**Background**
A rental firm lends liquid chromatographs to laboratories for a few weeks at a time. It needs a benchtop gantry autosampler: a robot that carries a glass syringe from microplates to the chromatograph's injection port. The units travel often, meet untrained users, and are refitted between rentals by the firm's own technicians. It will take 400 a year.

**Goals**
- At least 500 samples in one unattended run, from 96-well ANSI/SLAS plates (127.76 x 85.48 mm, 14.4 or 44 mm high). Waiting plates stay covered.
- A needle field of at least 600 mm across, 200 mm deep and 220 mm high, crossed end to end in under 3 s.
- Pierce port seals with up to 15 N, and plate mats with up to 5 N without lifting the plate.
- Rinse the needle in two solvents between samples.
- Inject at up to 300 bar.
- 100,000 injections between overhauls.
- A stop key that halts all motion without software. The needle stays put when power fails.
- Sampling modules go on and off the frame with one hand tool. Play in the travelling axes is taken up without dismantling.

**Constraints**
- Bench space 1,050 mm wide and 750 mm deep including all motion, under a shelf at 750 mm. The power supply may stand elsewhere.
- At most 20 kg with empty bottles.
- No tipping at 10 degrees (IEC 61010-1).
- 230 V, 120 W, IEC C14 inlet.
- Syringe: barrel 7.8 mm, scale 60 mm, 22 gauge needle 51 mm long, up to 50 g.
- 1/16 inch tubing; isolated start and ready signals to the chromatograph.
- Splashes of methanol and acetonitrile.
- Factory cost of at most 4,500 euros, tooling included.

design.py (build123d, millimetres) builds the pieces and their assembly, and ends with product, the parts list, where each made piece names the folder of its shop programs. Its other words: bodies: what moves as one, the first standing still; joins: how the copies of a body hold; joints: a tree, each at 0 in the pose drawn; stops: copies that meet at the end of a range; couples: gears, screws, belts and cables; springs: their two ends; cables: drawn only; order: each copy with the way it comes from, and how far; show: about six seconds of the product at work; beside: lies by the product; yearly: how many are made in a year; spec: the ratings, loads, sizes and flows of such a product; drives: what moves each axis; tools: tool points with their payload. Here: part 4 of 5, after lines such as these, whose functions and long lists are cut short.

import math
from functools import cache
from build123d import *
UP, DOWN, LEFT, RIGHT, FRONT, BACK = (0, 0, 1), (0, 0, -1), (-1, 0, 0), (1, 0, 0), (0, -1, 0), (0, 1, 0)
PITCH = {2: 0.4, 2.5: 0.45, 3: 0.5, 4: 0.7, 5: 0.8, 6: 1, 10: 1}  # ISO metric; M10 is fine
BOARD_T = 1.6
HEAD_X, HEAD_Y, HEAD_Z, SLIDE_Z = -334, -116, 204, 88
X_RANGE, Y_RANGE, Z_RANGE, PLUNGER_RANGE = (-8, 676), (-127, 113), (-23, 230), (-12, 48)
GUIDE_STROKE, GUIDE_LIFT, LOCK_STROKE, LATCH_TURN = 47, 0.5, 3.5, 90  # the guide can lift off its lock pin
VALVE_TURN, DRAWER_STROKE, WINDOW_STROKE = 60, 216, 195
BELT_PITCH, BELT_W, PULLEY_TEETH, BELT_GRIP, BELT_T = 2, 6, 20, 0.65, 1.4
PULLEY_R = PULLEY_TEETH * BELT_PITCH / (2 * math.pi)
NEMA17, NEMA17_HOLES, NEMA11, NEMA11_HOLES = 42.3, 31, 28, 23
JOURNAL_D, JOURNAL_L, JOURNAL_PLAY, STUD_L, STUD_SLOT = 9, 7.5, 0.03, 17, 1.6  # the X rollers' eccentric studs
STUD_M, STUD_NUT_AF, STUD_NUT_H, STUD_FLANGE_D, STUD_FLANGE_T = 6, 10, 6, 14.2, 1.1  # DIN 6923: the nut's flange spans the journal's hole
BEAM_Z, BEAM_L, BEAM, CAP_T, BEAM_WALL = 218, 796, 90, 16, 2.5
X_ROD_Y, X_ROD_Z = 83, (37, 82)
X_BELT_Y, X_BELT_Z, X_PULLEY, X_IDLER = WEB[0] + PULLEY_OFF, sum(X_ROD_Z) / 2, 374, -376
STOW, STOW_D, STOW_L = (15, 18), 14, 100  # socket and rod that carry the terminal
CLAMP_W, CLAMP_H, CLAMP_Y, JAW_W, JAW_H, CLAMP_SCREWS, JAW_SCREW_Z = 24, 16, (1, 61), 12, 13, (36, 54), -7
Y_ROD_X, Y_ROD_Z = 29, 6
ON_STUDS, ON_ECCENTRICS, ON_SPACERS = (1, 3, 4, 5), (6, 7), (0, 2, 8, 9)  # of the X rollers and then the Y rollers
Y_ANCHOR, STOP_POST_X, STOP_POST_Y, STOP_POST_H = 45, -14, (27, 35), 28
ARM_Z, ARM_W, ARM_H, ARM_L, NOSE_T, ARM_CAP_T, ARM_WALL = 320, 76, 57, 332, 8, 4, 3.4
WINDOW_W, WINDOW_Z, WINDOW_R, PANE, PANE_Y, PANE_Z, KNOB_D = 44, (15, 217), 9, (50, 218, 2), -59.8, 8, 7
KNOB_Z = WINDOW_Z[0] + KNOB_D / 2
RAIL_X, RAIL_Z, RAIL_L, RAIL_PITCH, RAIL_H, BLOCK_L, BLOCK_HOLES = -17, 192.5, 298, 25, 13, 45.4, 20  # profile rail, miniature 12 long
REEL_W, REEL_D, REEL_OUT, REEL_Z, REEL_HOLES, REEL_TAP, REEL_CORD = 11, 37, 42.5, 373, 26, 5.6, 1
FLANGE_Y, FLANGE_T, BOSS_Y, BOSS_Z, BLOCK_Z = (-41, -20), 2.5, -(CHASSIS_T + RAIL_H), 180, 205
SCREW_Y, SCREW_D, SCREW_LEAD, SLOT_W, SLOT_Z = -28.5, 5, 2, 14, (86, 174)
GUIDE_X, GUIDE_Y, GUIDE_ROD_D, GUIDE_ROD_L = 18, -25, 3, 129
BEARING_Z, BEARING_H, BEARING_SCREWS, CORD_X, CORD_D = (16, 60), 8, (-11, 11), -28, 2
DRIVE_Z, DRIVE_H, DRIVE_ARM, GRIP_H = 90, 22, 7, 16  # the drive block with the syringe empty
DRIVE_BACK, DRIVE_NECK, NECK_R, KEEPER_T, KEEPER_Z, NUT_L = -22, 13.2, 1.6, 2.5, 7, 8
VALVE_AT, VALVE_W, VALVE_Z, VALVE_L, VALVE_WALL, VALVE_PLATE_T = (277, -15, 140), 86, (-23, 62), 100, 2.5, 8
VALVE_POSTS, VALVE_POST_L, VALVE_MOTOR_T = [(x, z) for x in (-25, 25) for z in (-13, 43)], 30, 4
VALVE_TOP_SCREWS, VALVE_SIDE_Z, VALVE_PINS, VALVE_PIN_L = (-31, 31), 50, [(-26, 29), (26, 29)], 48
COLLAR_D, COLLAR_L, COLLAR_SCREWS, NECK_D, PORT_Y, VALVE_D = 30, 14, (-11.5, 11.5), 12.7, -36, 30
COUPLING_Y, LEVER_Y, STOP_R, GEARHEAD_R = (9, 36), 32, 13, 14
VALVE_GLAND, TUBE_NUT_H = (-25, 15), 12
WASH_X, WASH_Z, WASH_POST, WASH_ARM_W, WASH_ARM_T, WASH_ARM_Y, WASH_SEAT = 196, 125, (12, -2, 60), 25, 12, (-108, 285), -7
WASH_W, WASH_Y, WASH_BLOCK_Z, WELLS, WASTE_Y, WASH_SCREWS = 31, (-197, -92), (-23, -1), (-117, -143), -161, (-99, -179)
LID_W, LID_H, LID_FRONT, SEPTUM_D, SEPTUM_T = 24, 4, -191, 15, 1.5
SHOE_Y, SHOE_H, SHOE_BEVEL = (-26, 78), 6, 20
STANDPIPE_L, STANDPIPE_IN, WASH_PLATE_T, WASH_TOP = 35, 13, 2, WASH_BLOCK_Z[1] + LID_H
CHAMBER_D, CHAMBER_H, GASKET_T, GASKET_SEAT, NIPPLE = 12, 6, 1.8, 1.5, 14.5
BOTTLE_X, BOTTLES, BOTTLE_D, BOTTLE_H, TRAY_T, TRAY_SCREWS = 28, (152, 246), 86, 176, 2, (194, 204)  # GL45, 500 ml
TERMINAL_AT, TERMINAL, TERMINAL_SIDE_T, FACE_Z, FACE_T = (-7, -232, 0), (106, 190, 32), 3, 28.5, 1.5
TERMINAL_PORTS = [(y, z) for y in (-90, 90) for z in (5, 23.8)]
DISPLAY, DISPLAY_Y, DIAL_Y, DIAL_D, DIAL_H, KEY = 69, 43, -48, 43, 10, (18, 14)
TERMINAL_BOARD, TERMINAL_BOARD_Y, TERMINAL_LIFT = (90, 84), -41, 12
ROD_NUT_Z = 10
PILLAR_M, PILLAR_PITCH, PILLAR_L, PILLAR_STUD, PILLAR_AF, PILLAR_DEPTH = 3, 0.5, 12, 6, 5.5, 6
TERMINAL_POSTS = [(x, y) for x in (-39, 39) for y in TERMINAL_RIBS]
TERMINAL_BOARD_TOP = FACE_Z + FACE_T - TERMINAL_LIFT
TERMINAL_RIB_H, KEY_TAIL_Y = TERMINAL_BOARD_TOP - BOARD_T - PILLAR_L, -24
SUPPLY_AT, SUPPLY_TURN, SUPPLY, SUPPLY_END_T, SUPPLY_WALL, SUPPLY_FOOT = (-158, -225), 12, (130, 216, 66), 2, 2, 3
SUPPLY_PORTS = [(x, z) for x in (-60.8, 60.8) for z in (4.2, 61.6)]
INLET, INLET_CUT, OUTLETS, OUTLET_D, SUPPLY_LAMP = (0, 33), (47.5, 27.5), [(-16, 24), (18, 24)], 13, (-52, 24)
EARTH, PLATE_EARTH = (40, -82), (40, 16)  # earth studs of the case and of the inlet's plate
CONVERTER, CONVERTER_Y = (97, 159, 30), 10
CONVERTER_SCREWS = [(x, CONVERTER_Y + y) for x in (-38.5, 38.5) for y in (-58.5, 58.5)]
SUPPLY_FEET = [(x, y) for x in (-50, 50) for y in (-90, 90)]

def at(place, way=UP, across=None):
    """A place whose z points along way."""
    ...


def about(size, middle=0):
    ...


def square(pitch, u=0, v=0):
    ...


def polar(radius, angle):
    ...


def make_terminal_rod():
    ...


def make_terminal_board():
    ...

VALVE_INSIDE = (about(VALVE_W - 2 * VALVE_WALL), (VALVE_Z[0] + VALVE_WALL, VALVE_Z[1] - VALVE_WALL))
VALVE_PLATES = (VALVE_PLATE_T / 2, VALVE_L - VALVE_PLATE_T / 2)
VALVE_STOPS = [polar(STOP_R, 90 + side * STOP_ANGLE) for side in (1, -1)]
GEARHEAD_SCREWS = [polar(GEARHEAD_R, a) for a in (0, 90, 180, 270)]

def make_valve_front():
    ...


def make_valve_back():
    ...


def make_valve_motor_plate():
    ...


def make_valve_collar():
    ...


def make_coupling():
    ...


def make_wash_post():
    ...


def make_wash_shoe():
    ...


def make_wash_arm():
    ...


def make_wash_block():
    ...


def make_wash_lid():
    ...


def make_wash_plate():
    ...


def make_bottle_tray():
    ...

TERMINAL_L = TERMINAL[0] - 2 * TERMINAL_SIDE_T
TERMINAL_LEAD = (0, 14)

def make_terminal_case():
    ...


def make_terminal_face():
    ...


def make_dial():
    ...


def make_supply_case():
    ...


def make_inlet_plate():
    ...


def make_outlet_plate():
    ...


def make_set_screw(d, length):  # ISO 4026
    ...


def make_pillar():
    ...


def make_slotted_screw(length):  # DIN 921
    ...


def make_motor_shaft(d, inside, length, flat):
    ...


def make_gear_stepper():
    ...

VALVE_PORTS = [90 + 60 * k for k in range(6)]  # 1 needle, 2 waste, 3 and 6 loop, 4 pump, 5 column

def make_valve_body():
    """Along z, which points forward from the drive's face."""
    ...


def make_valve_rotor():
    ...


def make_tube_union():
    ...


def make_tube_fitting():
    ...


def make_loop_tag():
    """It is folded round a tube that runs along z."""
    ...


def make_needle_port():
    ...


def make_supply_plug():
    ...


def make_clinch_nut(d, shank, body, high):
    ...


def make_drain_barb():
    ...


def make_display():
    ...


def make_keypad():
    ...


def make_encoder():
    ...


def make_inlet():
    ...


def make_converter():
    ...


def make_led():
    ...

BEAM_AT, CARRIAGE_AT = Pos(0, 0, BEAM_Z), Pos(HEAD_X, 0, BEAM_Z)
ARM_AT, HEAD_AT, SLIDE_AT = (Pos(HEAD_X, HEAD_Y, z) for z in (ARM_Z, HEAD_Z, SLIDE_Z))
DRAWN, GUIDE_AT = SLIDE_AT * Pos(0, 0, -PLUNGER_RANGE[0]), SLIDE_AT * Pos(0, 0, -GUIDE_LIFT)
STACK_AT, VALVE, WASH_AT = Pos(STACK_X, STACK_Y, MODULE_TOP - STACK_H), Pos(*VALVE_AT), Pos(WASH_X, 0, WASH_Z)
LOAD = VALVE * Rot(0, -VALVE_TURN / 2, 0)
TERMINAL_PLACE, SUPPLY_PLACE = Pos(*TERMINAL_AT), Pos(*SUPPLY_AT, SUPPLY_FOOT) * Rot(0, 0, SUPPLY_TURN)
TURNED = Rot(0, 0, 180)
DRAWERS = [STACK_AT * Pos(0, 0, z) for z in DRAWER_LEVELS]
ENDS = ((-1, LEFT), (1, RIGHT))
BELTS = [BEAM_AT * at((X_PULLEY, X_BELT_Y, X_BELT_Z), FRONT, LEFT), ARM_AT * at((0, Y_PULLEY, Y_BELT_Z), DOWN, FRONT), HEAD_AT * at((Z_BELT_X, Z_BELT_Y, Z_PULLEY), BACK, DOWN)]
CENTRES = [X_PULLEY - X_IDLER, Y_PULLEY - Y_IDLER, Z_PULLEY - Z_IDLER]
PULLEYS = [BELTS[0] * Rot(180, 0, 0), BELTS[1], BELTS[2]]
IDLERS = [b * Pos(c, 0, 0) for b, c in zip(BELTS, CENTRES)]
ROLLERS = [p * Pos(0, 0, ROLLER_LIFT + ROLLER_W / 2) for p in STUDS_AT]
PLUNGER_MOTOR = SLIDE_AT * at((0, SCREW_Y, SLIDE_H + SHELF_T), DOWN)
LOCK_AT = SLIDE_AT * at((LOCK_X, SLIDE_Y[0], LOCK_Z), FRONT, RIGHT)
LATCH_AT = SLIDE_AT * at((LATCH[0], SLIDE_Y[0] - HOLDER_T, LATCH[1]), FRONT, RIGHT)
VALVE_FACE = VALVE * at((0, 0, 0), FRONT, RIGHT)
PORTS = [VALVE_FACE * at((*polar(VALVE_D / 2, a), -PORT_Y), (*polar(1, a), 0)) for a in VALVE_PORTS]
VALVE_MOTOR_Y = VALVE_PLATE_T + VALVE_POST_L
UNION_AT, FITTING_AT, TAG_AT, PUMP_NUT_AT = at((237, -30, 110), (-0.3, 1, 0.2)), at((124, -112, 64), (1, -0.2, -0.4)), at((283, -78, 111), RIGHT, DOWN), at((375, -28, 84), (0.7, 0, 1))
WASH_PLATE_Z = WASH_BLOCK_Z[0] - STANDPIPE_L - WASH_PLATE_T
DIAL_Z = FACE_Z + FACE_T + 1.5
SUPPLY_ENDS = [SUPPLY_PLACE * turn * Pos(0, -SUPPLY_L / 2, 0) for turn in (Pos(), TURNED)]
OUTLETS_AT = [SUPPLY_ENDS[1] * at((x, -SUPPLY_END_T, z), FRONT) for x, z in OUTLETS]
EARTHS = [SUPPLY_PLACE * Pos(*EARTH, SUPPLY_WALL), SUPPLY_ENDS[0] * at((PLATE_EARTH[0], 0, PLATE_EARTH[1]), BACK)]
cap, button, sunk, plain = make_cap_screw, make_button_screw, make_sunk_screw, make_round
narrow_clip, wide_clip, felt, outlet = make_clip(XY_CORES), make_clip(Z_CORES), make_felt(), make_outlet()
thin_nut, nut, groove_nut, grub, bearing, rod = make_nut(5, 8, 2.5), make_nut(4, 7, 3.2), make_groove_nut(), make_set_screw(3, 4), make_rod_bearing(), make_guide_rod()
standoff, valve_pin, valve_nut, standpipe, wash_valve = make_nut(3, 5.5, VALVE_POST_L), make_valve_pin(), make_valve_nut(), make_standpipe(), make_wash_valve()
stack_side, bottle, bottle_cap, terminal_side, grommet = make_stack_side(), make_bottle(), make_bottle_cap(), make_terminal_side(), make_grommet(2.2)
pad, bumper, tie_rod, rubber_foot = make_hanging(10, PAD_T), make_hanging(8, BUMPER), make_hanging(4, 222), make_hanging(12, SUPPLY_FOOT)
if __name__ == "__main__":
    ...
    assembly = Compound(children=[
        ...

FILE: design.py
        VALVE * make_valve_front(),  # Valve front-1
        VALVE * Pos(0, VALVE_L - VALVE_PLATE_T, 0) * make_valve_back(),  # Valve back-1
        *[VALVE * Pos(x, y, VALVE_Z[1]) * sunk(2.5, 8) for y in VALVE_PLATES for x in VALVE_TOP_SCREWS],  # Sleeve screw
        *[VALVE * at((s * VALVE_W / 2, y, VALVE_SIDE_Z), way) * sunk(2.5, 8) for s, way in ENDS for y in VALVE_PLATES],  # Sleeve screw
        *[VALVE * at((0, y - VALVE_AT[1], VALVE_INSIDE[1][1]), DOWN) * cap(4, 12) for y in CLAMP_SCREWS],  # Valve clamp screw
        *[VALVE * at((x, VALVE_PLATE_T, z), BACK) * standoff for x, z in VALVE_POSTS],  # Standoff
        *[VALVE * at((x, 0, z), FRONT) * sunk(3, 16) for x, z in VALVE_POSTS],  # Valve front screw
        *[VALVE * at((x, VALVE_PLATE_T, z), BACK) * sunk(3, 16) for x, z in VALVE_PINS + [(x, 0) for x in COLLAR_SCREWS]],  # Valve front screw
        VALVE * Pos(0, VALVE_MOTOR_Y, 0) * make_valve_motor_plate(),  # Valve motor plate-1
        *[VALVE * at((x, VALVE_MOTOR_Y + VALVE_MOTOR_T, z), BACK) * cap(3, 10) for x, z in VALVE_POSTS],  # Motor plate screw
        VALVE * at((0, VALVE_MOTOR_Y + VALVE_MOTOR_T, 0), FRONT, RIGHT) * make_gear_stepper(),  # Valve motor-1
        LOAD * at((0, VALVE_MOTOR_Y + VALVE_MOTOR_T, 0), FRONT, RIGHT) * make_motor_shaft(5.98, 9, 20, 15),  # Valve motor shaft-1
        *[VALVE * at((x, VALVE_MOTOR_Y, z), FRONT) * sunk(3, 8) for x, z in GEARHEAD_SCREWS],  # Gearhead screw
        LOAD * at((0, COUPLING_Y[0], 0), BACK, LEFT) * make_coupling(),  # Coupling-1
        LOAD * Pos(0, COUPLING_Y[0] + 16, 6.49) * make_set_screw(4, 4),  # Coupling screw-1
        *[VALVE * at((x, VALVE_MOTOR_Y + VALVE_MOTOR_T, z), FRONT) * plain(3.01, 14) for x, z in VALVE_STOPS],  # Valve stop pin
        LOAD * Pos(0, LEVER_Y, 3.2) * plain(3.01, 14),  # Valve stop pin-3
        VALVE * at((0, 0, 0), FRONT, LEFT) * make_valve_collar(),  # Valve collar-1
        VALVE * at((0, -COLLAR_L / 2, -NECK_D / 2 - 8), DOWN) * make_set_screw(4, 8),  # Collar screw-1
        *[VALVE * at((x, 0, z), FRONT) * valve_pin for x, z in VALVE_PINS],  # Valve pin
        VALVE_FACE * make_valve_body(),  # Valve body-1
        VALVE_FACE * make_valve_rotor(),  # Valve rotor-1
        PORTS[0] * make_needle_port(),  # Needle port-1
        *[p * valve_nut for p in PORTS[1:]],  # Tube nut
        PUMP_NUT_AT * valve_nut,  # Pump nut-1
        UNION_AT * make_tube_union(),  # Tube union-1
        TAG_AT * make_loop_tag(),  # Loop tag-1
        VALVE * at((VALVE_GLAND[0], VALVE_L, VALVE_GLAND[1]), BACK) * grommet,  # Grommet-1

        WASH_AT * Pos(0, 0, SHOE_H) * make_wash_post(),  # Wash post-1
        WASH_AT * make_wash_shoe(),  # Wash shoe-1
        WASH_AT * make_wash_arm(),  # Wash arm-1
        *[WASH_AT * at((0, y, 7 - WASH_ARM_T), DOWN) * cap(4, 90) for y in CLAMP_SCREWS],  # Wash post screw
        WASH_AT * make_wash_block(),  # Wash block-1
        WASH_AT * Pos(0, 0, WASH_BLOCK_Z[1]) * make_wash_lid(),  # Wash lid-1
        *[WASH_AT * Pos(0, y, WASH_TOP) * make_slotted_screw(16) for y in WASH_SCREWS],  # Block screw
        *[WASH_AT * Pos(0, y, WASH_BLOCK_Z[0] + STANDPIPE_IN) * plain(6.9, 8, 4.5) for y in WELLS],  # Wash liner
        *[WASH_AT * Pos(0, y, WASH_TOP - SEPTUM_T) * plain(SEPTUM_D + 0.1, SEPTUM_T, 1) for y in (*WELLS, WASTE_Y)],  # Septum
        *[WASH_AT * Pos(0, y, WASH_BLOCK_Z[0] + GASKET_SEAT - GASKET_T) * plain(7.8, GASKET_T, 5.4) for y in (*WELLS, WASTE_Y)],  # Block gasket
        *[WASH_AT * Pos(0, y, WASH_PLATE_Z + WASH_PLATE_T) * standpipe for y in WELLS],  # Standpipe
        WASH_AT * Pos(0, 0, WASH_PLATE_Z) * make_wash_plate(),  # Wash plate-1
        *[WASH_AT * Pos(0, y, WASH_PLATE_Z) * wash_valve for y in WELLS],  # Wash valve
        *[WASH_AT * Pos(0, y, WASH_PLATE_Z - 7.5) * plain(5.8, GASKET_T, 2.6) for y in WELLS],  # Port gasket
        WASH_AT * at((0, WASTE_Y, WASH_BLOCK_Z[0]), DOWN) * make_drain_barb(),  # Drain barb-1
        FITTING_AT * make_tube_fitting(),  # Tube fitting-1
        WASH_AT * make_bottle_tray(),  # Bottle tray-1
        *[WASH_AT * Pos(0, y, TRAY_T) * button(4, 10) for y in TRAY_SCREWS],  # Tray screw
        *[WASH_AT * Pos(BOTTLE_X, y, TRAY_T) * bottle for y in BOTTLES],  # Bottle
        *[WASH_AT * Pos(BOTTLE_X, y, TRAY_T + BOTTLE_H) * bottle_cap for y in BOTTLES],  # Bottle cap
        *[WASH_AT * Pos(BOTTLE_X, y, TRAY_T + BOTTLE_H) * Pos(*polar(11, a), 0) * plain(7.02, 5.5, 2.6) for y in BOTTLES for a in (0, 90, 180, 270)],  # Cap insert

        TERMINAL_PLACE * make_terminal_case(),  # Terminal case-1
        *[TERMINAL_PLACE * turn * Pos(TERMINAL_L / 2, 0, 0) * terminal_side for turn in (TURNED, Pos())],  # Terminal side
        *[TERMINAL_PLACE * turn * at((TERMINAL_L / 2, 0, ROD_NUT_Z), LEFT) * make_clinch_nut(5, 6.4, 8.7, 2) for turn in (TURNED, Pos())],  # Rod nut
        *[TERMINAL_PLACE * at((s * TERMINAL[0] / 2, y, z), way) * sunk(3, 10) for s, way in ENDS for y, z in TERMINAL_PORTS],  # Case screw
        TERMINAL_PLACE * at((TERMINAL[0] / 2 + STOW_L, 0, ROD_NUT_Z), LEFT) * make_terminal_rod(),  # Terminal rod-1
        TERMINAL_PLACE * at((TERMINAL[0] / 2 - 6, 0, ROD_NUT_Z), LEFT) * make_set_screw(5, 16),  # Rod stud-1
        TERMINAL_PLACE * Pos(0, 0, FACE_Z) * make_terminal_face(),  # Terminal face-1
        *[TERMINAL_PLACE * at((x, y, FACE_Z + FACE_T), DOWN) * plain(4.2, TERMINAL_LIFT, 3) for x, y in TERMINAL_POSTS],  # Clinch standoff
        TERMINAL_PLACE * Pos(0, 0, FACE_Z + FACE_T) * make_keypad(),  # Keypad-1
        TERMINAL_PLACE * Pos(0, DISPLAY_Y, FACE_Z) * make_display(),  # Display-1
        TERMINAL_PLACE * Pos(0, TERMINAL_BOARD_Y, TERMINAL_BOARD_TOP - BOARD_T) * make_terminal_board(),  # Terminal board-1
        *[TERMINAL_PLACE * at((x, y, TERMINAL_RIB_H + PILLAR_L), DOWN) * make_pillar() for x, y in TERMINAL_POSTS],  # Pillar
        *[TERMINAL_PLACE * at((x, y, 0), DOWN) * sunk(3, 8) for x, y in TERMINAL_POSTS],  # Pillar screw
        TERMINAL_PLACE * Pos(0, DIAL_Y, TERMINAL_BOARD_TOP) * make_encoder(),  # Dial encoder-1
        TERMINAL_PLACE * Pos(0, DIAL_Y, DIAL_Z) * TURNED * make_motor_shaft(5.98, 11.5, DIAL_H - 2.5, 7),  # Dial shaft-1
        TERMINAL_PLACE * Pos(0, DIAL_Y, DIAL_Z) * make_dial(),  # Dial-1
        TERMINAL_PLACE * at((0, DIAL_Y - 6.49, DIAL_Z + 4), FRONT) * grub,  # Dial screw-1
        TERMINAL_PLACE * at((TERMINAL_LEAD[0], TERMINAL[1] / 2, TERMINAL_LEAD[1]), BACK) * grommet,  # Grommet-2

        SUPPLY_PLACE * make_supply_case(),  # Supply case-1
        SUPPLY_ENDS[0] * make_inlet_plate(),  # Inlet plate-1
        SUPPLY_ENDS[1] * make_outlet_plate(),  # Outlet plate-1
        *[p * at((x, -SUPPLY_END_T, z), FRONT) * sunk(2.5, 10) for p in SUPPLY_ENDS for x, z in SUPPLY_PORTS],  # End plate screw
        SUPPLY_ENDS[0] * at((INLET[0], -SUPPLY_END_T, INLET[1]), FRONT, RIGHT) * make_inlet(),  # Mains inlet-1
        *[p * outlet for p in OUTLETS_AT],  # Outlet
        OUTLETS_AT[0] * make_supply_plug(),  # Supply plug-1
        SUPPLY_ENDS[1] * at((SUPPLY_LAMP[0], 1, SUPPLY_LAMP[1]), FRONT) * make_led(),  # Supply lamp-1
        SUPPLY_PLACE * Pos(0, CONVERTER_Y, SUPPLY_WALL) * make_converter(),  # Converter-1
        *[SUPPLY_PLACE * at((x, y, 0), DOWN) * button(3, 4) for x, y in CONVERTER_SCREWS],  # Converter screw
        SUPPLY_PLACE * at((*EARTH, 0), DOWN) * button(4, 10),  # Earth screw-1
        EARTHS[1] * Pos(0, 0, -SUPPLY_END_T) * plain(4, 10),  # Earth stud-1
        *[p * plain(8, 0.5, 4.3) for p in EARTHS],  # Earth washer
        *[p * Pos(0, 0, 0.5) * plain(9, 0.8, 4.3) for p in EARTHS],  # Earth terminal
        *[p * Pos(0, 0, 1.3) * nut for p in EARTHS],  # Earth nut
        *[SUPPLY_PLACE * Pos(x, y, 0) * rubber_foot for x, y in SUPPLY_FEET],  # Supply foot
    ])


# The product

def spot(frame, *place):
    return [round(v, 3) for v in (frame * Pos(*place)).position]


def heading(frame, way=UP):
    return [round(b - a, 4) for a, b in zip(frame.position, (frame * Pos(*way)).position)]


def each(name, first, last=None):
    """each("Pin", 3) are Pin-1 to Pin-3; each("Pin", 4, 5) are Pin-4 and Pin-5."""
    return [f"{name}-{k}" for k in (range(first, last + 1) if last else range(1, first + 1))]


def one(*names):
    return [n if n[-1].isdigit() or n[0] == "@" else n + "-1" for n in names]


def put(copies, way=None, travel=30):
    step = {"put": one(copies) if isinstance(copies, str) else copies}
    return step | {"from": list(way), "travel": travel} if way else step


def group(name, *steps):
    return {"group": name, "steps": [s for step in steps for s in (step if isinstance(step, list) else [step])]}


def thread(male, d, start, end, pitch=None):
    return {"male": male, "d": d, "pitch": pitch or PITCH[d], "from": list(start), "to": list(end)}


def made(material, finish, *names):
    return {n: {"folder": n.lower().replace(" ", "_"), "material": material, "finish": finish} for n in names}


def standard(size, *names, finish="stainless steel"):
    return {n: {"bought": size, "finish": finish} for n in names}


def unit(name, material, finish, grams, *threads, **more):
    return {"bought": name, "material": material, "finish": finish, "grams": grams, **({"threads": list(threads)} if threads else {}), **more}


def flange_threads(d, places, depth):
    return [thread(False, d, (x, y, 0), (x, y, -depth)) for x, y in places]


PLATE_ALLOY, PROFILE_ALLOY, SHEET_ALLOY = "aluminium 6061-T6", "aluminium 6063-T6", "aluminium 5052-H32"
WHITE, BLUE, RED, BLACK = "#e9e8e3 paint", "#1680b8 anodised aluminium", "#b81c26 anodised aluminium", "#141416 anodised aluminium"
X_MOTOR, SHORT_MOTOR = "NEMA 17 stepper motor 42 x 40, 0.42 N m, 1.7 A, shaft cut to 17, with incremental encoder", "NEMA 17 stepper motor 42 x 28, 0.22 N m, 1.2 A, shaft cut to 17, with incremental encoder"
SCREW_MOTOR = "NEMA 11 lead screw stepper motor 28 x 32, 0.06 N m, 0.7 A, Tr5 x 2 with polymer nut and incremental encoder"
GEAR_MOTOR = "geared stepper motor 35 mm, planetary 14:1, 1.5 N m, 1 A, with incremental encoder"
ROLLER, IDLER = "U-groove track roller ball bearing 5 x 18 x 8 for 6 mm rod", "idler pulley GT2, 20 teeth, on ball bearings, bore 5"
RAIL, SYRINGE = "profile rail and carriage miniature 12, long, 298 long, 3.72 kN", "gas-tight glass syringe 100 ul, 60 mm scale, needle 22 gauge x 51"
SOLENOID, INJECTOR = "pull solenoid 36 V 3 W with return spring, stroke 3.5", "six-port two-position injection valve, 1/16 inch, 345 bar"
ENCODER, SOLVENT_CAP = "rotary encoder 11 mm, 20 detents, push switch", "solvent cap GL45 with four port inserts"
REEL = "spring balancer, cord reel with a pre-wound power spring, pull 5.7 to 8.5 N over 255 mm, one million strokes"
PORT_THREAD = dict(d=4.8, pitch=0.794)  # 10-32 UNF

pieces = {
    **made(PROFILE_ALLOY, WHITE, "Beam", "Post", "Arm", "Head cover", "Stack top", "Stack floor", "Wash post", "Terminal case", "Supply case"),
    **made(PLATE_ALLOY, WHITE, "Left cap", "Right cap", "Foot", "Arm nose", "Arm cap", "Top cap", "Drawer front", "Wash arm", "Wash shoe"),
    **made(SHEET_ALLOY, WHITE, "Rear panel", "Stack side", "Bottle tray", "Terminal side", "Terminal face", "Inlet plate", "Outlet plate"),
    **made(PLATE_ALLOY, "aluminium", "Module clamp", "Board block", "X anchor", "Y anchor", "Belt anchor", "Belt clamp", "Cable finger", "Stop post", "Drive block", "Drawer", "Valve motor plate", "Terminal rod", "Dial"),
    **made(PROFILE_ALLOY, "aluminium", "Clamp jaw", "Carriage", "X trough", "Y trough"),
    **made(SHEET_ALLOY, "aluminium", "Motor bracket"),
    **made(PLATE_ALLOY, BLACK, "Chassis", "Z slide", "Motor shelf", "Needle guide", "Cord lug", "Valve collar"),
    **made(PLATE_ALLOY, BLUE, "Syringe holder", "Valve front", "Valve back"),
    **made(PROFILE_ALLOY, BLUE, "Valve sleeve"),
    **made(PLATE_ALLOY, RED, "Plunger holder", "Thumb nut", "Button ring"),
    **made("hardened shaft steel", "ground steel", "X rod", "Y rod", "Guide rod"),
    **made("stainless steel 303", "stainless steel", "Valve pin", "Coupling", "Eccentric stud"),
    **made("brass C360", "brass", "Eccentric"),
    **made("stainless steel 316", "stainless steel", "Standpipe", "Wash plate"),
    **made("free-cutting steel 11SMnPb30", "nickel", "Pull stud", "Small stud"),
    **made("galvanised steel DX51D", "zinc steel", "Stack back"),
    **made("acetal (POM)", "black plastic", "Syringe latch", "Rod bearing", "Drive keeper", "Drive pad", "Runner", "Window knob"),
    **made("PP", "#efefe9 plastic", "Wash block", "Wash lid"),
    **made("chemically toughened glass", "clear", "Window"),
    **made("FR4", "green plastic", "Control board", "Arm board", "Slide board", "Terminal board"),

    **standard("ISO4762 M4x20", "Cap screw", "Jaw screw"), **standard("ISO4762 M4x12", "Valve clamp screw"), **standard("ISO4762 M4x90", "Wash post screw"), **standard("ISO4762 M4x5", "Drawer catch"),
    **standard("ISO4762 M3x8", "Rail screw"), **standard("ISO4762 M3x10", "Shelf screw", "Slide board screw", "Motor plate screw"), **standard("ISO4762 M3x14", "Spring screw"),
    **standard("ISO4762 M3x16", "Slide screw"), **standard("ISO4762 M3x20", "Z anchor screw"), **standard("ISO7380 M3x25", "Z motor screw"),
    **standard("ISO7380 M2.5x6", "Knob screw", "Solenoid screw"), **standard("ISO7380 M2.5x12", "Belt screw"), **standard("ISO7380 M3x6", "Panel screw", "Board screw", "Stack screw", "Y motor screw"), **standard("ISO7380 M3x8", "Switch screw", "Runner screw"),
    **standard("ISO7380 M2.5x4", "Option screw"), **standard("ISO7380 M3x4", "Converter screw"), **standard("ISO7380 M3x16", "Finger screw"), **standard("ISO7380 M3x12", "Drawer stop screw"),
    **standard("ISO7380 M4x10", "Tray screw", "Earth screw"), **standard("ISO7380 M5x20", "Roller screw"), **standard("ISO7380 M5x14", "Idler screw", "Stud roller screw"),
    **standard("ISO10642 M2.5x6", "Plunger motor screw"), **standard("ISO10642 M2.5x8", "Sleeve screw"), **standard("ISO10642 M2.5x10", "End plate screw"), **standard("ISO10642 M3x6", "Keeper screw"),
    **standard("ISO10642 M3x8", "X motor screw", "Gearhead screw", "Pillar screw"), **standard("ISO10642 M3x10", "Case screw", "Bracket screw", "Reel screw"), **standard("ISO10642 M3x12", "Arm cap screw", "Top cap screw", "Rod bearing screw"),
    **standard("ISO10642 M3x16", "Anchor screw", "Nose screw", "Valve front screw"), **standard("ISO10642 M4x12", "Head screw", "Stack clamp screw"), **standard("ISO10642 M4x16", "Stop post screw"),
    **standard("ISO10642 M3x16", "Stud screw", finish="zinc steel"),  # plain steel, for the pull magnet lands on its head
    **standard("ISO4026 M3x3", "Lug screw"), **standard("ISO4026 M3x4", "Pulley screw", "Dial screw"), **standard("ISO4026 M4x4", "Coupling screw"), **standard("ISO4026 M4x8", "Collar screw"),
    **standard("ISO4026 M4x25", "Plunger stud"), **standard("ISO4026 M5x16", "Rod stud"), **standard("ROD M4x222", "Tie rod"),
    **standard("ISO4032 M4", "Foot nut", "Earth nut"), **standard("ISO4035 M5", "Roller nut"), **standard("ISO4032 M3", "Bracket nut"), **standard("ISO7089 M5", "Idler washer"),
    **standard("STANDOFF M3x12", "Clinch standoff"), **standard("CLINCH M3", "Clinch nut"), **standard("CLINCH M5", "Rod nut"), **standard("STUD M4x10", "Earth stud", finish=WHITE),  # it goes in before the plate is painted, with thread and washer's seat masked, not later as the order has it
    **standard("ISO2338 3x12", "Head pin"), **standard("ISO2338 3x14", "Valve stop pin"), **standard("ISO2338 2x8", "Holder pin"), **standard("ISO2338 2x6", "Latch pin"),
    **standard("MAGNET 10x3", "Magnet", finish="nickel"), **standard("MAGNET 10x2", "Holder magnet", finish="nickel"), **standard("MAGNET 12x5", "Pull magnet", finish="nickel"),
    **standard("MAGNET 4x2", "Coding magnet", finish="nickel"), **standard("MAGNET 3x4", "Drawer magnet", finish="nickel"),
    **standard("FOOT 10x1", "Pad", finish="black rubber"), **standard("FOOT 8x3", "Bumper", finish="black rubber"), **standard("FOOT 12x3", "Supply foot", finish="black rubber"),

    "X motor": unit(X_MOTOR, "steel", "black paint", 290, *flange_threads(3, square(NEMA17_HOLES), 4.5)),
    "X motor shaft": unit(X_MOTOR, "steel", "ground steel", 6),
    "Short motor": unit(SHORT_MOTOR, "steel", "black paint", 190, *flange_threads(3, square(NEMA17_HOLES), 4.5)),
    "Short motor shaft": unit(SHORT_MOTOR, "steel", "ground steel", 6),
    "Plunger motor": unit(SCREW_MOTOR, "steel", "black paint", 115, *flange_threads(2.5, square(NEMA11_HOLES), 2.5)),
    "Lead screw": unit(SCREW_MOTOR, "stainless steel 303", "stainless steel", 24),
    "Lead nut": unit(SCREW_MOTOR, "acetal (POM)", "#c9b877 plastic", 1.4, thread(True, 10, (0, 0, 0), (0, 0, -NUT_L))),
    "Valve motor": unit(GEAR_MOTOR, "steel", "black paint", 230, *flange_threads(3, GEARHEAD_SCREWS, 5)),
    "Valve motor shaft": unit(GEAR_MOTOR, "steel", "ground steel", 6),
    "Pulley": unit("short-hub timing pulley GT2, 20 teeth, 14 long, bore 5, one set screw", "aluminium 6061", "aluminium", 5, thread(False, 3, (0, 2.5, -6.8), (0, 8, -6.8))),
    "Idler": unit(IDLER, "aluminium 6061", "aluminium", 3),
    "Idler ring": unit(IDLER, "bearing steel", "ground steel", 2),
    "Roller": unit(ROLLER, "bearing steel", "ground steel", 9),
    "Roller ring": unit(ROLLER, "bearing steel", "ground steel", 2),
    **{f"{axis} belt": unit(f"timing belt GT2, 6 wide, open, {2 * c + PULLEY_TEETH * BELT_PITCH} long", "rubber", "black rubber", round(c / 60), flexible=True) for axis, c in zip("XYZ", CENTRES)},
    "Z rail": unit(RAIL, "bearing steel", "ground steel", 190),
    "Z rail block": unit(RAIL, "bearing steel", "ground steel", 54, *[thread(False, 3, (x, y, RAIL_H), (x, y, RAIL_H - 3.5)) for x, y in square(BLOCK_HOLES)]),
    "Roller spacer": unit("spacer sleeve 8 x 5.1 x 4", "steel", "zinc steel", 1),
    "Idler spacer": unit("spacer sleeve 8 x 5.1 x 3", "steel", "zinc steel", 0.7),
    "Idler shim": unit("shim ring 5 x 8 x 1.5", "steel", "zinc steel", 0.4),
    "Z motor spacer": unit("aluminium spacer 6 x 3.2 x 17.5", "aluminium 6061", "aluminium", 1),
    "Spring sleeve": unit("spacer sleeve 5 x 3.2 x 9", "steel", "zinc steel", 0.8),
    "Board spacer": unit("spacer sleeve 5 x 3.2 x 3", "brass", "nickel", 0.3),
    "Standoff": unit("hexagon standoff M3 x 30", "brass", "nickel", 5, thread(False, 3, (0, 0, 0), (0, 0, VALVE_POST_L))),
    "Pillar": unit("male-female hexagon standoff M3 x 12 + 6, 5.5 across flats, brass", "brass", "brass", 2.67,
                   thread(True, 3, (0, 0, -1.5 * PILLAR_PITCH), (0, 0, -PILLAR_STUD)), thread(False, 3, (0, 0, PILLAR_L), (0, 0, PILLAR_L - PILLAR_DEPTH))),
    "Stud nut": unit("flange nut M6, smooth, class 8, zinc plated, DIN 6923", "steel, class 8", "zinc steel", 3.8, thread(False, STUD_M, (0, 0, 0), (0, 0, STUD_NUT_H))),
    "Groove nut": unit("slide-in slot nut M4, 16 x 10.4 x 4", "steel", "zinc steel", 5, thread(False, 4, (0, 0, 0), (0, 0, 4))),
    "Thumb screw": unit("knurled thumb screw M4 x 14", "steel", "black plastic", 3, thread(True, 4, (0, 0, 0), (0, 0, -14))),
    "Block screw": unit("slotted screw DIN 921 M4 x 16", "stainless steel 304", "stainless steel", 5, thread(True, 4, (0, 0, 0), (0, 0, -16))),
    "Latch screw": unit("shoulder screw 4 x 10, M3", "stainless steel 303", "black steel", 2, thread(True, 3, (0, 0, 0), (0, 0, -2.8))),
    "Buffer": unit("rubber buffer 10 x 10, stud M4 cut to 4", "rubber", "black rubber", 2, thread(True, 4, (0, 0, 0), (0, 0, -4))),
    "Z buffer": unit("stop pin with a rubber sleeve 10 x 8 bonded on a 6 mm steel core, hexagon socket, stud M4 cut to 4", "steel", "black rubber", 2.5, thread(True, 4, (0, 0, 0), (0, 0, -4))),
    "Proximity switch": unit("inductive proximity home switch 19 x 8 x 4, end sensing, 3 mm on all metals, 5 V", "PBT", "black plastic", 2),
    "X home switch": unit("inductive proximity home switch 19 x 8 x 4, top sensing, 3 mm on all metals, 5 V", "PBT", "black plastic", 2),
    "Hall sensor": unit("Hall sensor strip, analogue output, 5 V", "PBT", "black plastic", 2),
    # The reel's pull stays within 1.5 N of the slide's 7.2 N over the whole stroke, so the motor's detent of 2 N holds the slide at any height without power
    "Balance reel": unit(REEL, "PA6", "black plastic", 32, *[thread(False, 3, (0, 0, z), (0, -REEL_TAP, z)) for z in about(REEL_HOLES)]),
    "Balance cord": unit(REEL, "polyester cord", "black rubber", 0.3, flexible=True),
    "Return cord": unit("elastic cord 2, free length 45, knotted", "rubber", "black rubber", 0.4, flexible=True),
    "Lock solenoid": unit(SOLENOID, "steel", "black paint", 28),
    "Lock pin": unit(SOLENOID, "steel", "ground steel", 1),
    "Syringe barrel": unit(SYRINGE, "glass", "clear", 8),
    "Syringe needle": unit(SYRINGE, "stainless steel 316", "stainless steel", 1),
    "Syringe plunger": unit(SYRINGE, "stainless steel 316", "stainless steel", 2),
    "Microplate": unit("microplate, 96 wells, ANSI/SLAS", "PP", "#e4e6e6 plastic", 45, prop=True),
    "Valve body": unit(INJECTOR, "stainless steel 316", "stainless steel", 170, *[thread(False, start=(*polar(VALVE_D / 2, a), -PORT_Y), end=(*polar(VALVE_D / 2 - 7, a), -PORT_Y), **PORT_THREAD) for a in VALVE_PORTS]),
    "Valve rotor": unit(INJECTOR, "stainless steel 316", "stainless steel", 12),
    "Needle port": unit("needle port 10-32 with FEP sleeve and ferrule, 22 gauge", "stainless steel 316", "stainless steel", 6, thread(True, start=(0, 0, 0), end=(0, 0, -7), **PORT_THREAD)),
    "Tube nut": unit("finger-tight tube nut 10-32, knurled, with PEEK ferrule, 1/16 inch, 345 bar", "stainless steel 316", "stainless steel", 5.5, thread(True, start=(0, 0, 0), end=(0, 0, -7), **PORT_THREAD)),
    "Pump nut": unit("finger-tight tube nut 10-32, knurled, with PEEK ferrule, 1/16 inch, 345 bar", "stainless steel 316", "stainless steel", 5.5),  # on the capillary's free end, for the chromatograph's pump
    "Tube union": unit("tube union with finger-tight nut, 1/16 inch", "PTFE", "white plastic", 4),
    "Tube fitting": unit("finger-tight flangeless nut 1/4-28 for 2.4 mm tube", "acetal (POM)", "#7fd63a plastic", 1),
    "Loop tag": unit("fold-over tag for the sample loop", "PET", "white plastic", 0.2),
    "Wash valve": unit("inert two-way solenoid valve 36 V 2.5 W, M6 port", "PTFE", "#dfe6e6 plastic", 55, thread(False, 6, (0, 0, 0), (0, 0, -7.5))),
    "Wash liner": unit("glass tube 6.9 x 4.5 x 8", "glass", "clear", 0.4),
    "Septum": unit("septum 15 x 1.5, PTFE-faced silicone, pre-pierced", "silicone", "#e3dcc4 rubber", 0.4),
    "Block gasket": unit("flat gasket FFKM 7.8 x 5.4 x 1.8", "FFKM rubber", "black rubber", 0.1),
    "Port gasket": unit("flat gasket FFKM 5.8 x 2.6 x 1.8", "FFKM rubber", "black rubber", 0.1),
    "Drain barb": unit("hose barb M6 for 6 mm hose", "PP", "white plastic", 1, thread(True, 6, (0, 0, -2), (0, 0, -12))),
    "Bottle": unit("laboratory aspirator bottle 500 ml, GL45, with a side spout and its tube fitting", "glass", "clear", 290, thread(True, 45, (0, 0, BOTTLE_H - 18), (0, 0, BOTTLE_H), 4)),
    "Bottle cap": unit(SOLVENT_CAP, "PP", "#1c2fd0 plastic", 18, thread(False, 45, (0, 0, -20), (0, 0, 0), 4)),
    "Cap insert": unit(SOLVENT_CAP, "PTFE", "white plastic", 0.4),
    "Terminal plug": unit("D-sub 9 plug with hood", "ABS", "#cfcabb plastic", 14),
    "Wash plug": unit("high-density D-sub 15 plug with hood", "ABS", "#cfcabb plastic", 14),
    "Valve plug": unit("D-sub 15 plug with hood", "ABS", "#cfcabb plastic", 18),
    "Outlet": unit("round DC power socket, 3 poles, 7.5 A, snap-in for a 13 mm hole", "PA6", "black plastic", 3),
    "Supply plug": unit("round DC power plug, 3 poles, 7.5 A, moulded on its lead", "PVC", "#cfcabb rubber", 6),
    "Plug screw": unit("knurled thumb screw M3 for D-sub hoods", "brass", "nickel", 2, thread(True, 3, (0, 0, 0), (0, 0, -8))),  # it goes on into the socket's threaded flange
    "Grommet": unit("strain relief grommet for a 9 mm hole, moulded on its 5 mm lead", "rubber", "#cfcabb rubber", 1),
    "Cable bush": unit("rubber grommet for an 8 mm hole, 5 mm panel", "rubber", "black rubber", 0.3),
    "Narrow clip": unit("self-adhesive flat cable clip with a snap bar, for 6 mm", "PA6", "#d8d8d2 plastic", 0.1),
    "Wide clip": unit("self-adhesive flat cable clip with a snap bar, for 10 mm", "PA6", "#d8d8d2 plastic", 0.2),
    "Window felt": unit("self-adhesive felt strip 30 x 2 x 1.5", "felt", "black rubber", 0.03, flexible=True),
    "Knob washer": unit("flat washer 6 x 2.7 x 0.5", "PTFE", "white plastic", 0.02),
    "Supply lamp": unit("indicator LED 3 mm with built-in resistor, 36 V", "epoxy", "green plastic", 0.2),
    "Keypad": unit("self-adhesive membrane keypad, six keys, film tail 70 long, 7 ways at 1 mm for a ZIF socket", "PET", "#eceae2 plastic", 8),
    "Display": unit("graphic LCD module 128 x 128, 5 V, with backlight", "glass", "#86a93a plastic", 55),
    "Dial encoder": unit(ENCODER, "zinc", "zinc steel", 4),
    "Dial shaft": unit(ENCODER, "aluminium", "aluminium", 1),
    "Mains inlet": unit("IEC appliance inlet C14 with two-pole switch and fuse, 10 A, snap-in", "PA6", "black plastic", 28),
    "Converter": unit("enclosed power supply 100 to 240 V, 36 V 4.16 A 150 W", "aluminium", "aluminium", 480, *[thread(False, 3, (x, y - CONVERTER_Y, 0), (x, y - CONVERTER_Y, 3)) for x, y in CONVERTER_SCREWS]),
    "Latch washer": unit("light wave spring washer 4.3 x 9, free height 1.2, 15 N", "stainless spring steel 301", "stainless steel", 0.1, flexible=True),
    "Earth washer": unit("toothed lock washer DIN 6798 A 4.3", "spring steel", "zinc steel", 0.15),
    "Earth terminal": unit("ring terminal M4", "copper", "tin", 0.4),
}
pieces["Standpipe"]["threads"] = [thread(True, 6, (0, 0, -8), (0, 0, -2)), thread(True, 6, (0, 0, STANDPIPE_L + 2), (0, 0, STANDPIPE_L + STANDPIPE_IN - 0.2))]
pieces["Terminal rod"]["threads"] = [thread(False, 5, (0, 0, STOW_L - 12), (0, 0, STOW_L))]
pieces["Eccentric stud"]["threads"] = [thread(True, 6, (0, 0, -STUD_L), (0, 0, -JOURNAL_L - 2))]
pieces["Drive block"]["threads"] = [thread(False, 10, (0, SCREW_Y, DRIVE_H - NUT_L - 1.5), (0, SCREW_Y, DRIVE_H))]
pieces["Wash block"]["threads"] = [thread(False, 6, (0, y, WASH_BLOCK_Z[0] + GASKET_SEAT), (0, y, WASH_BLOCK_Z[0] + STANDPIPE_IN)) for y in (*WELLS, WASTE_Y)]

AXES, SHAFTS, MOTOR_COPIES = "xyz", one("X motor shaft") + each("Short motor shaft", 2), one("X motor") + each("Short motor", 2)
ANCHORS = one("X anchor", "Y anchor", "Belt anchor")
bodies = {
    "frame": one("Beam"),
    "carriage": one("Carriage", "X anchor", "Y anchor", "Stop post", "Stop post screw", "Cable finger") + each("Roller ring", 10) + each("Roller spacer", 4) + each("Eccentric", 2) + each("Roller screw", 6) + each("Roller nut", 6)
    + each("Eccentric stud", 4) + each("Stud roller screw", 4) + each("Stud nut", 4) + each("Finger screw", 2)
    + each("Anchor screw", 4) + each("Belt clamp", 2) + each("Belt screw", 4) + each("Narrow clip", 2, 4),
    "arm": one("Arm", "Arm nose", "Arm cap", "Motor bracket", "Arm board", "Y belt", "Z belt", "Chassis", "Head cover", "Top cap", "Z rail", "Idler shim", "Idler screw", "Balance reel", "Balance cord", "Y trough",
               "Switch screw-2", "Switch screw-3", "Bracket nut-1", "Bracket nut-2", "Narrow clip-5", "Wide clip-1", "Wide clip-3", "Wide clip-4",
               "Roller spacer-5", "Roller screw-8") + each("Reel screw", 2) + each("Y rod", 2) + each("Nose screw", 4) + each("Arm cap screw", 4) + each("Bracket screw", 2) + each("Bumper", 2) + each("Board screw", 4, 5)
    + each("Head pin", 2) + each("Head screw", 3) + each("Top cap screw", 4) + each("Rail screw", 12) + each("Short motor", 2) + each("Y motor screw", 4) + each("Z motor spacer", 4) + each("Z motor screw", 4)
    + each("Idler ring", 2, 3) + each("Proximity switch", 2) + each("Z buffer", 2),

    "slide": one("Z slide", "Z rail block", "Motor shelf", "Plunger motor", "Syringe barrel", "Syringe needle", "Syringe holder", "Coding magnet", "Latch screw", "Latch washer", "Hall sensor", "Slide board", "Lock solenoid", "Return cord",
                 "Belt anchor", "Belt clamp-3", "Belt screw-5", "Belt screw-6", "Spring sleeve", "Spring screw", "Proximity switch-3", "Cable bush", "Latch pin", "Wide clip-2") + each("Slide screw", 4) + each("Z anchor screw", 2) + each("Shelf screw", 2)
    + each("Plunger motor screw", 4) + each("Magnet", 2) + each("Holder magnet", 2) + each("Holder pin", 4) + each("Board spacer", 2) + each("Slide board screw", 2) + each("Rod bearing", 2)
    + each("Rod bearing screw", 4) + each("Solenoid screw", 2) + each("Option screw", 2) + each("Switch screw", 4, 5),
    "plunger": one("Drive block", "Drive pad", "Lead nut", "Drive keeper", "Keeper screw", "Plunger holder", "Plunger stud", "Button ring", "Thumb nut", "Syringe plunger"),
    "lead screw": one("Lead screw"),
    "guide": one("Needle guide", "Cord lug", "Lug screw", "Pull magnet") + each("Guide rod", 2),
    "lock": one("Lock pin"),
    "latch": one("Syringe latch"),
    "window": one("Window", "Window knob", "Knob washer", "Knob screw") + each("Window felt", 2),
    "valve": one("Valve rotor", "Coupling", "Coupling screw", "Valve motor shaft", "Valve stop pin-3"),
    "terminal": one("Terminal case", "Terminal face", "Keypad", "Display", "Terminal board", "Dial encoder", "Grommet-2", "Terminal rod", "Rod stud") + each("Terminal side", 2) + each("Rod nut", 2) + each("Case screw", 8) + each("Clinch standoff", 4)
    + each("Pillar", 4) + each("Pillar screw", 4),
    "dial": one("Dial", "Dial shaft", "Dial screw"),
    **{f"{a} pulley": [SHAFTS[k], f"Pulley-{k + 1}", f"Pulley screw-{k + 1}"] for k, a in enumerate(AXES)},
    **{f"{a} idler": [f"Idler-{k + 1}"] for k, a in enumerate(AXES)},
    **{f"roller {k}": [f"Roller-{k}"] for k in range(1, len(ROLLERS) + 1)},
    **{f"drawer {k}": [f"{n}-{k}" for n in ("Drawer", "Drawer front", "Pull stud", "Small stud", "Drawer catch", "Drawer magnet")] + each("Stud screw", 2 * k - 1, 2 * k) + each("Microplate", 2 * (k == 3)) for k in (1, 2, 3)},
}


def slide(name, on, moves, place, axis, span, **more):
    return {"name": name, "type": "slide", "on": on, "moves": moves, "at": place, "axis": list(axis), "range": list(span), **more}


def hinge(name, on, frame, **more):
    return {"name": name, "type": "hinge", "on": on, "moves": name, "at": spot(frame), "axis": heading(frame), **more}


joints = [
    slide("x", "frame", "carriage", spot(CARRIAGE_AT, 0, X_ROD_Y, X_BELT_Z), RIGHT, X_RANGE, after={"z": Z_RANGE[1]}),
    slide("y", "carriage", "arm", [HEAD_X, Y_ANCHOR, ARM_Z + Y_ROD_Z], BACK, Y_RANGE, after={"z": Z_RANGE[1]}),
    slide("z", "arm", "slide", spot(SLIDE_AT, RAIL_X, BOSS_Y, BLOCK_Z), UP, Z_RANGE),
    slide("plunger", "slide", "plunger", spot(DRAWN, 0, SCREW_Y, DRIVE_Z + DRIVE_H), UP, PLUNGER_RANGE),
    slide("lock", "slide", "lock", spot(LOCK_AT), FRONT, (0, LOCK_STROKE)),
    slide("guide", "slide", "guide", spot(SLIDE_AT, 0, GUIDE_Y, BEARING_Z[0]), UP, (-GUIDE_STROKE, GUIDE_LIFT), after={"lock": LOCK_STROKE, "z": 60}, holds_by=one("Lock pin", "Cord lug")),
    slide("window", "arm", "window", spot(HEAD_AT, 0, PANE_Y, KNOB_Z), UP, (0, WINDOW_STROKE), holds_by=one("Window felt", "Head cover")),
    *[slide(f"drawer {k + 1}", "frame", f"drawer {k + 1}", spot(p), FRONT, (0, DRAWER_STROKE)) for k, p in enumerate(DRAWERS)],
    hinge("valve", "frame", VALVE * at((0, 0, 0), BACK), range=[0, VALVE_TURN]),
    hinge("lead screw", "slide", PLUNGER_MOTOR),
    hinge("latch", "slide", LATCH_AT, range=[0, LATCH_TURN], holds_by=one("Latch washer", "Syringe latch")),
    slide("terminal", "frame", "terminal", spot(TERMINAL_PLACE), FRONT, (0, 120), loose=True),  # it has no guide: it lies free on the bench, in the way of the lowest drawer
    hinge("dial", "terminal", TERMINAL_PLACE * Pos(0, DIAL_Y, DIAL_Z)),
    *[hinge(f"{a} pulley", on, p) for a, on, p in zip(AXES, ("frame", "arm", "arm"), BELTS)],
    *[hinge(f"{a} idler", on, p) for a, on, p in zip(AXES, ("frame", "arm", "arm"), IDLERS)],
    *[hinge(f"roller {k + 1}", "carriage", p) for k, p in enumerate(ROLLERS)],
]
PER_MM = math.degrees(1 / PULLEY_R)
RUN_ON = ["X rod-1"] * 3 + ["X rod-2"] * 3 + ["Y rod-1"] * 2 + ["Y rod-2"] * 2
couples = [  # an anchor is no wheel: it clamps both ends of its belt and runs with them
    *[{"follows": f"{a} pulley", "drive": a, "ratio": s * PER_MM, "between": [f"Pulley-{k + 1}", ANCHORS[k]], "belt": f"{a.upper()} belt-1"} for k, (a, s) in enumerate(zip(AXES, (-1, 1, -1)))],
    *[{"follows": f"{a} idler", "drive": f"{a} pulley", "between": [f"Idler-{k + 1}", f"Pulley-{k + 1}"], "belt": f"{a.upper()} belt-1"} for k, a in enumerate(AXES)],
    *[{"follows": f"roller {k + 1}", "drive": rod[0].lower(), "between": [f"Roller-{k + 1}", rod], "friction": True} for k, rod in enumerate(RUN_ON)],
    {"follows": "lead screw", "drive": "plunger", "ratio": 360 / SCREW_LEAD, "between": one("Lead screw", "Lead nut"), "unit": True},
]
stops = [{"joint": joint, "at": end, "between": one(a, b)} for joint, end, a, b in [
    ("x", X_RANGE[0], "X anchor", "Buffer-1"), ("x", X_RANGE[1], "X anchor", "Buffer-2"), ("y", Y_RANGE[0], "Bumper-2", "Stop post"), ("y", Y_RANGE[1], "Bumper-1", "Stop post"),
    ("z", Z_RANGE[0], "Z rail block", "Z buffer-1"), ("z", Z_RANGE[1], "Z rail block", "Z buffer-2"), ("plunger", PLUNGER_RANGE[0], "Syringe plunger", "Syringe barrel"), ("plunger", PLUNGER_RANGE[1], "Lead nut", "Z slide"),
    ("guide", -GUIDE_STROKE, "Cord lug", "Rod bearing-2"), ("guide", GUIDE_LIFT, "Needle guide", "Z slide"), ("window", 0, "Window knob", "Head cover"), ("window", WINDOW_STROKE, "Window knob", "Head cover"),
    ("valve", 0, "Valve stop pin-3", "Valve stop pin-1"), ("valve", VALVE_TURN, "Valve stop pin-3", "Valve stop pin-2"), ("latch", 0, "Syringe latch", "Latch pin"), ("latch", LATCH_TURN, "Syringe latch", "Latch pin"),
    *[s for k in (1, 2, 3) for s in ((f"drawer {k}", 0, f"Drawer front-{k}", "Stack side"), (f"drawer {k}", DRAWER_STROKE, f"Drawer catch-{k}", f"Drawer stop screw-{k + 3}"))]]]


def joined(kind, copies, hosts):
    hosts = one(hosts) * len(copies) if isinstance(hosts, str) else hosts
    return [[a, b, kind] for a, b in zip(copies, hosts)]


# Clinch nuts, standoffs and the earth stud hold by the sheet that flows into their undercuts. The module clamps are wedged on the beam's lips. A drawer's magnet is glued with the drawer shut, so that it touches the back.
# Pressed dowels go in with retaining compound; set screws, studs, the button ring, roller nuts and the screws of rollers, motors, rail and belt clamps with medium thread lock.
# The X and Y rods are slid into their seats wet with epoxy, and gauge bars between each pair hold them parallel while it cures. The troughs are bonded with the same epoxy.
joins = (joined("glue", each("X rod", 2) + one("X trough"), "Beam") + joined("glue", each("Y rod", 2) + one("Y trough"), "Arm") + joined("press", one("Drive pad"), "Drive block")
         + joined("glue", each("Pad", 4), one("Foot-1", "Foot-1", "Foot-2", "Foot-2")) + joined("glue", each("Bumper", 2), one("Arm nose", "Motor bracket")) + joined("glue", each("Supply foot", 4), "Supply case")
         + joined("press", each("Head pin", 2), "Arm nose") + joined("press", each("Holder pin", 4), "Z slide")
         + joined("glue", each("Magnet", 2), "Z slide") + joined("glue", one("Pull magnet") + each("Guide rod", 2), "Needle guide") + joined("glue", each("Holder magnet", 2) + one("Coding magnet"), "Syringe holder")
         + joined("magnet", each("Holder magnet", 2), each("Magnet", 2)) + joined("glue", each("Drawer magnet", 3), each("Drawer", 3)) + joined("press", each("Clinch nut", 4), "Stack back")
         + joined("rests", each("Microplate", 2), "Drawer-3") + joined("press", each("Valve stop pin", 2), "Valve motor plate") + joined("press", one("Valve stop pin-3"), "Coupling")
         + joined("rests", each("Wash liner", 2), "Wash block") + joined("rests", each("Bottle", 2), "Bottle tray")
         + joined("press", each("Rod nut", 2), each("Terminal side", 2)) + joined("press", one("Earth stud"), "Inlet plate") + joined("snap", one("Cable bush"), "Z slide")
         + joined("glue", each("Narrow clip", 5) + each("Wide clip", 4), one("X trough", "Cable finger", "Carriage", "Y anchor", "Y trough", "Chassis", "Slide board", "Chassis", "Chassis"))
         + joined("glue", each("Window felt", 2), "Window") + joined("press", one("Latch pin"), "Syringe holder") + joined("press", each("Septum", 3), "Wash lid")
         + joined("snap", each("Outlet", 2), "Outlet plate") + joined("press", one("Supply plug"), "Outlet")
         + joined("press", each("Clinch standoff", 4), "Terminal face") + joined("glue", one("Keypad", "Display"), "Terminal face") + joined("solder", one("Dial encoder"), "Terminal board")
         + joined("snap", one("Mains inlet"), "Inlet plate") + joined("glue", one("Supply lamp"), "Outlet plate") + joined("snap", each("Grommet", 2), one("Valve back", "Terminal case")))

SUPPLY_FRONT, SUPPLY_BACK = heading(SUPPLY_PLACE, FRONT), heading(SUPPLY_PLACE, BACK)


def both_ends(name, count, travel=30):
    return [put(each(name, count), LEFT, travel), put(each(name, count + 1, 2 * count), RIGHT, travel)]


def pulley_on_shaft(k):
    return [put([MOTOR_COPIES[k], SHAFTS[k]]), put(f"Pulley-{k + 1}", heading(PULLEYS[k])), put(f"Pulley screw-{k + 1}", heading(PULLEYS[k], BACK))]


def rollers_on(places, way):
    return [put([f"Roller-{k + 1}", f"Roller ring-{k + 1}"], way, 20) for k in places]


def rollers_bolted(places, first, seats, way):
    last, back = first + len(places) - 1, [-v for v in way]
    return [put(seats, way), put(each("Roller screw", first, last), back), *rollers_on(places, way), put(each("Roller nut", first, last), way)]


def belt_clamped(k, way, screws_from):
    return [{"put": one(f"{'XYZ'[k - 1]} belt"), "in_place": "threaded"}, put(f"Belt clamp-{k}", way), put(each("Belt screw", 2 * k - 1, 2 * k), screws_from)]


# Each belt is clamped to a loop on the bench, laid over its wheels with the take-up slack, and then tensioned.
# The arm goes on the carriage on the bench too, where a key reaches the Y rollers' screws to set and lock their eccentrics.
# The X rollers go into the beam slack. Their four studs are then set with a screwdriver and locked with a ring spanner, both from behind the carriage.
# The valve is clamped in its collar before its motor goes on: its shaft centres the coupling, and only then are the motor plate's screws tightened.
order = [
    group("gantry", put("Carriage"), rollers_bolted(range(6, 10), 3, each("Roller spacer", 3, 4) + each("Eccentric", 2), UP), put(one("Y anchor", "Stop post"), UP), put(each("Anchor screw", 3, 4) + one("Stop post screw"), DOWN, 20),
          belt_clamped(2, UP, RIGHT), put("Narrow clip-4", LEFT, 10), put("Narrow clip-3", BACK), rollers_bolted(ON_SPACERS[:2], 1, each("Roller spacer", 2), FRONT),
          put(each("Eccentric stud", 4), FRONT), put(each("Stud nut", 4), BACK), rollers_on(ON_STUDS, FRONT), put(each("Stud roller screw", 4), FRONT),
          group("finger", put("Cable finger"), put("Narrow clip-2", UP)), put("@finger", FRONT), put(each("Finger screw", 2), BACK),
          group("x anchor", put("X anchor"), belt_clamped(1, FRONT, UP)), put("@x anchor", FRONT, 60), put(each("Anchor screw", 2), BACK),
          group("y trough", put("Y trough"), {"put": ["Narrow clip-5"], "path": [[-5, 0, 0], [0, 0, -20]]}),
          group("arm tube", put("Arm"), put(each("Y rod", 2), BACK, ARM_L + 10), {"put": ["@y trough"], "path": [[-14, 0, 0], [0, 0, -40]]}), put("@arm tube", BACK, 230),
          group("nose", put("Arm nose"), put(each("Head pin", 2), FRONT), put("Proximity switch-1", UP), put("Switch screw-2", UP), put("Bumper-1", BACK),
                put("Arm board", UP), put(each("Board screw", 4, 5), UP)),
          put("@nose", FRONT, 200), put(each("Nose screw", 4), FRONT), put("Roller spacer-5", DOWN), put(one("Idler-2", "Idler ring-2"), DOWN), put("Roller screw-8", DOWN),
          group("y drive", put("Motor bracket"), put("Bumper-2", FRONT), put("Arm cap", BACK), put(each("Bracket screw", 2), BACK), put(each("Bracket nut", 2), FRONT, 12),
                group("y motor", pulley_on_shaft(1)), put("@y motor", UP, 50), put(each("Y motor screw", 4), DOWN)),
          put("@y drive", BACK, 80), put(each("Arm cap screw", 4), BACK)),
    group("panel", put("Control board"), put(each("Board block", 3), UP), put(each("Board screw", 3), DOWN), put("Rear panel", BACK), put(each("Panel screw", 11, 13), BACK)),
    group("left cap", put("Left cap"), put("Buffer-1", RIGHT)),
    group("right cap", put("Right cap"), put("Buffer-2", LEFT)),
    group("x trough", put("X trough"), {"put": one("Narrow clip"), "path": [[0, 0, 5], [0, 20, 0]]}),
    put("Beam"), put(each("X rod", 2), RIGHT, BEAM_L + 10), {"put": ["@x trough"], "path": [[0, 0, 12], [0, 40, 0]]},
    put("Idler washer-1", BACK, 50), put("Idler spacer", BACK, 50), put(one("Idler", "Idler ring"), BACK, 50), put("Roller screw-7", BACK, 50), put("Idler washer-2", FRONT, 10), put("Roller nut-7", FRONT, 10),
    put("X home switch", LEFT, 80), put("Switch screw-1", BACK, 50),
    put("@gantry", RIGHT, BEAM_L), group("x drive", pulley_on_shaft(0)), put("@x drive", RIGHT, 60), put(each("X motor screw", 4), BACK, 50),
    put("@panel", BACK, 80), put(each("Panel screw", 10), BACK), put(each("Groove nut", 2), LEFT, 80), put(each("Groove nut", 3, 4), RIGHT, 80),
    put("@left cap", LEFT), put("@right cap", RIGHT), *both_ends("Cap screw", 4), put("Thumb screw", DOWN),
    put(each("Tie rod", 4), DOWN), put(each("Post", 2), DOWN, 230), put(each("Foot", 2), DOWN), put(each("Foot nut", 4) + each("Pad", 4), DOWN),

    put("Chassis", FRONT), put(each("Head screw", 3) + one("Wide clip-1", "Wide clip-3", "Wide clip-4"), FRONT), put("Z rail", FRONT), put(each("Rail screw", 12), FRONT), put("Z rail block", DOWN, 80), put(each("Z buffer", 2) + one("Idler shim"), FRONT),
    put(one("Idler-3", "Idler ring-3"), FRONT), put("Proximity switch-2", FRONT), put(one("Idler screw", "Switch screw-3"), FRONT), put(each("Z motor screw", 4), BACK), put(each("Z motor spacer", 4), FRONT),
    group("z drive", pulley_on_shaft(2)), put("@z drive", FRONT, 40), put("Balance reel", FRONT, 60), put(each("Reel screw", 2), BACK),
    group("slide", put("Z slide"), put(each("Magnet", 2) + each("Holder pin", 4) + one("Lock solenoid", "Lock pin", "Cable bush"), FRONT), put(each("Solenoid screw", 2) + each("Option screw", 2), FRONT),
          put(each("Rod bearing", 2) + one("Hall sensor", "Proximity switch-3", "Belt anchor"), BACK), put(each("Rod bearing screw", 4) + each("Z anchor screw", 2), FRONT), put(each("Switch screw", 4, 5), BACK),
          belt_clamped(3, BACK, RIGHT), put(one("Cord lug", "Spring sleeve"), BACK), put("Spring screw", BACK),
          group("drive block", put("Drive block"), put("Drive pad", BACK), put("Lead nut", UP)), put("@drive block", FRONT, 40), put("Drive keeper", BACK), put("Keeper screw", BACK),
          group("plunger drive", put(one("Plunger motor", "Lead screw")), put("Motor shelf", DOWN, 160), put(each("Plunger motor screw", 4), DOWN)), put("@plunger drive", UP, 160), put(each("Shelf screw", 2), UP, 60),
          group("holder", put("Syringe holder"), put(each("Holder magnet", 2) + one("Coding magnet"), BACK),
                group("syringe", put(one("Syringe barrel", "Syringe needle", "Syringe plunger")), put("Plunger holder", FRONT), put("Button ring", FRONT), put("Plunger stud", UP)), put("@syringe", FRONT),
                put("Latch pin", FRONT), put("Syringe latch", FRONT), put("Latch washer", FRONT), put("Latch screw", FRONT)),
          put("@holder", FRONT, 60), put("Thumb nut", UP),
          group("guide", put("Needle guide"), put("Pull magnet", BACK), put(each("Guide rod", 2), UP)), put("@guide", DOWN, 150), put("Lug screw", BACK), {"put": one("Return cord"), "in_place": "tied"}),
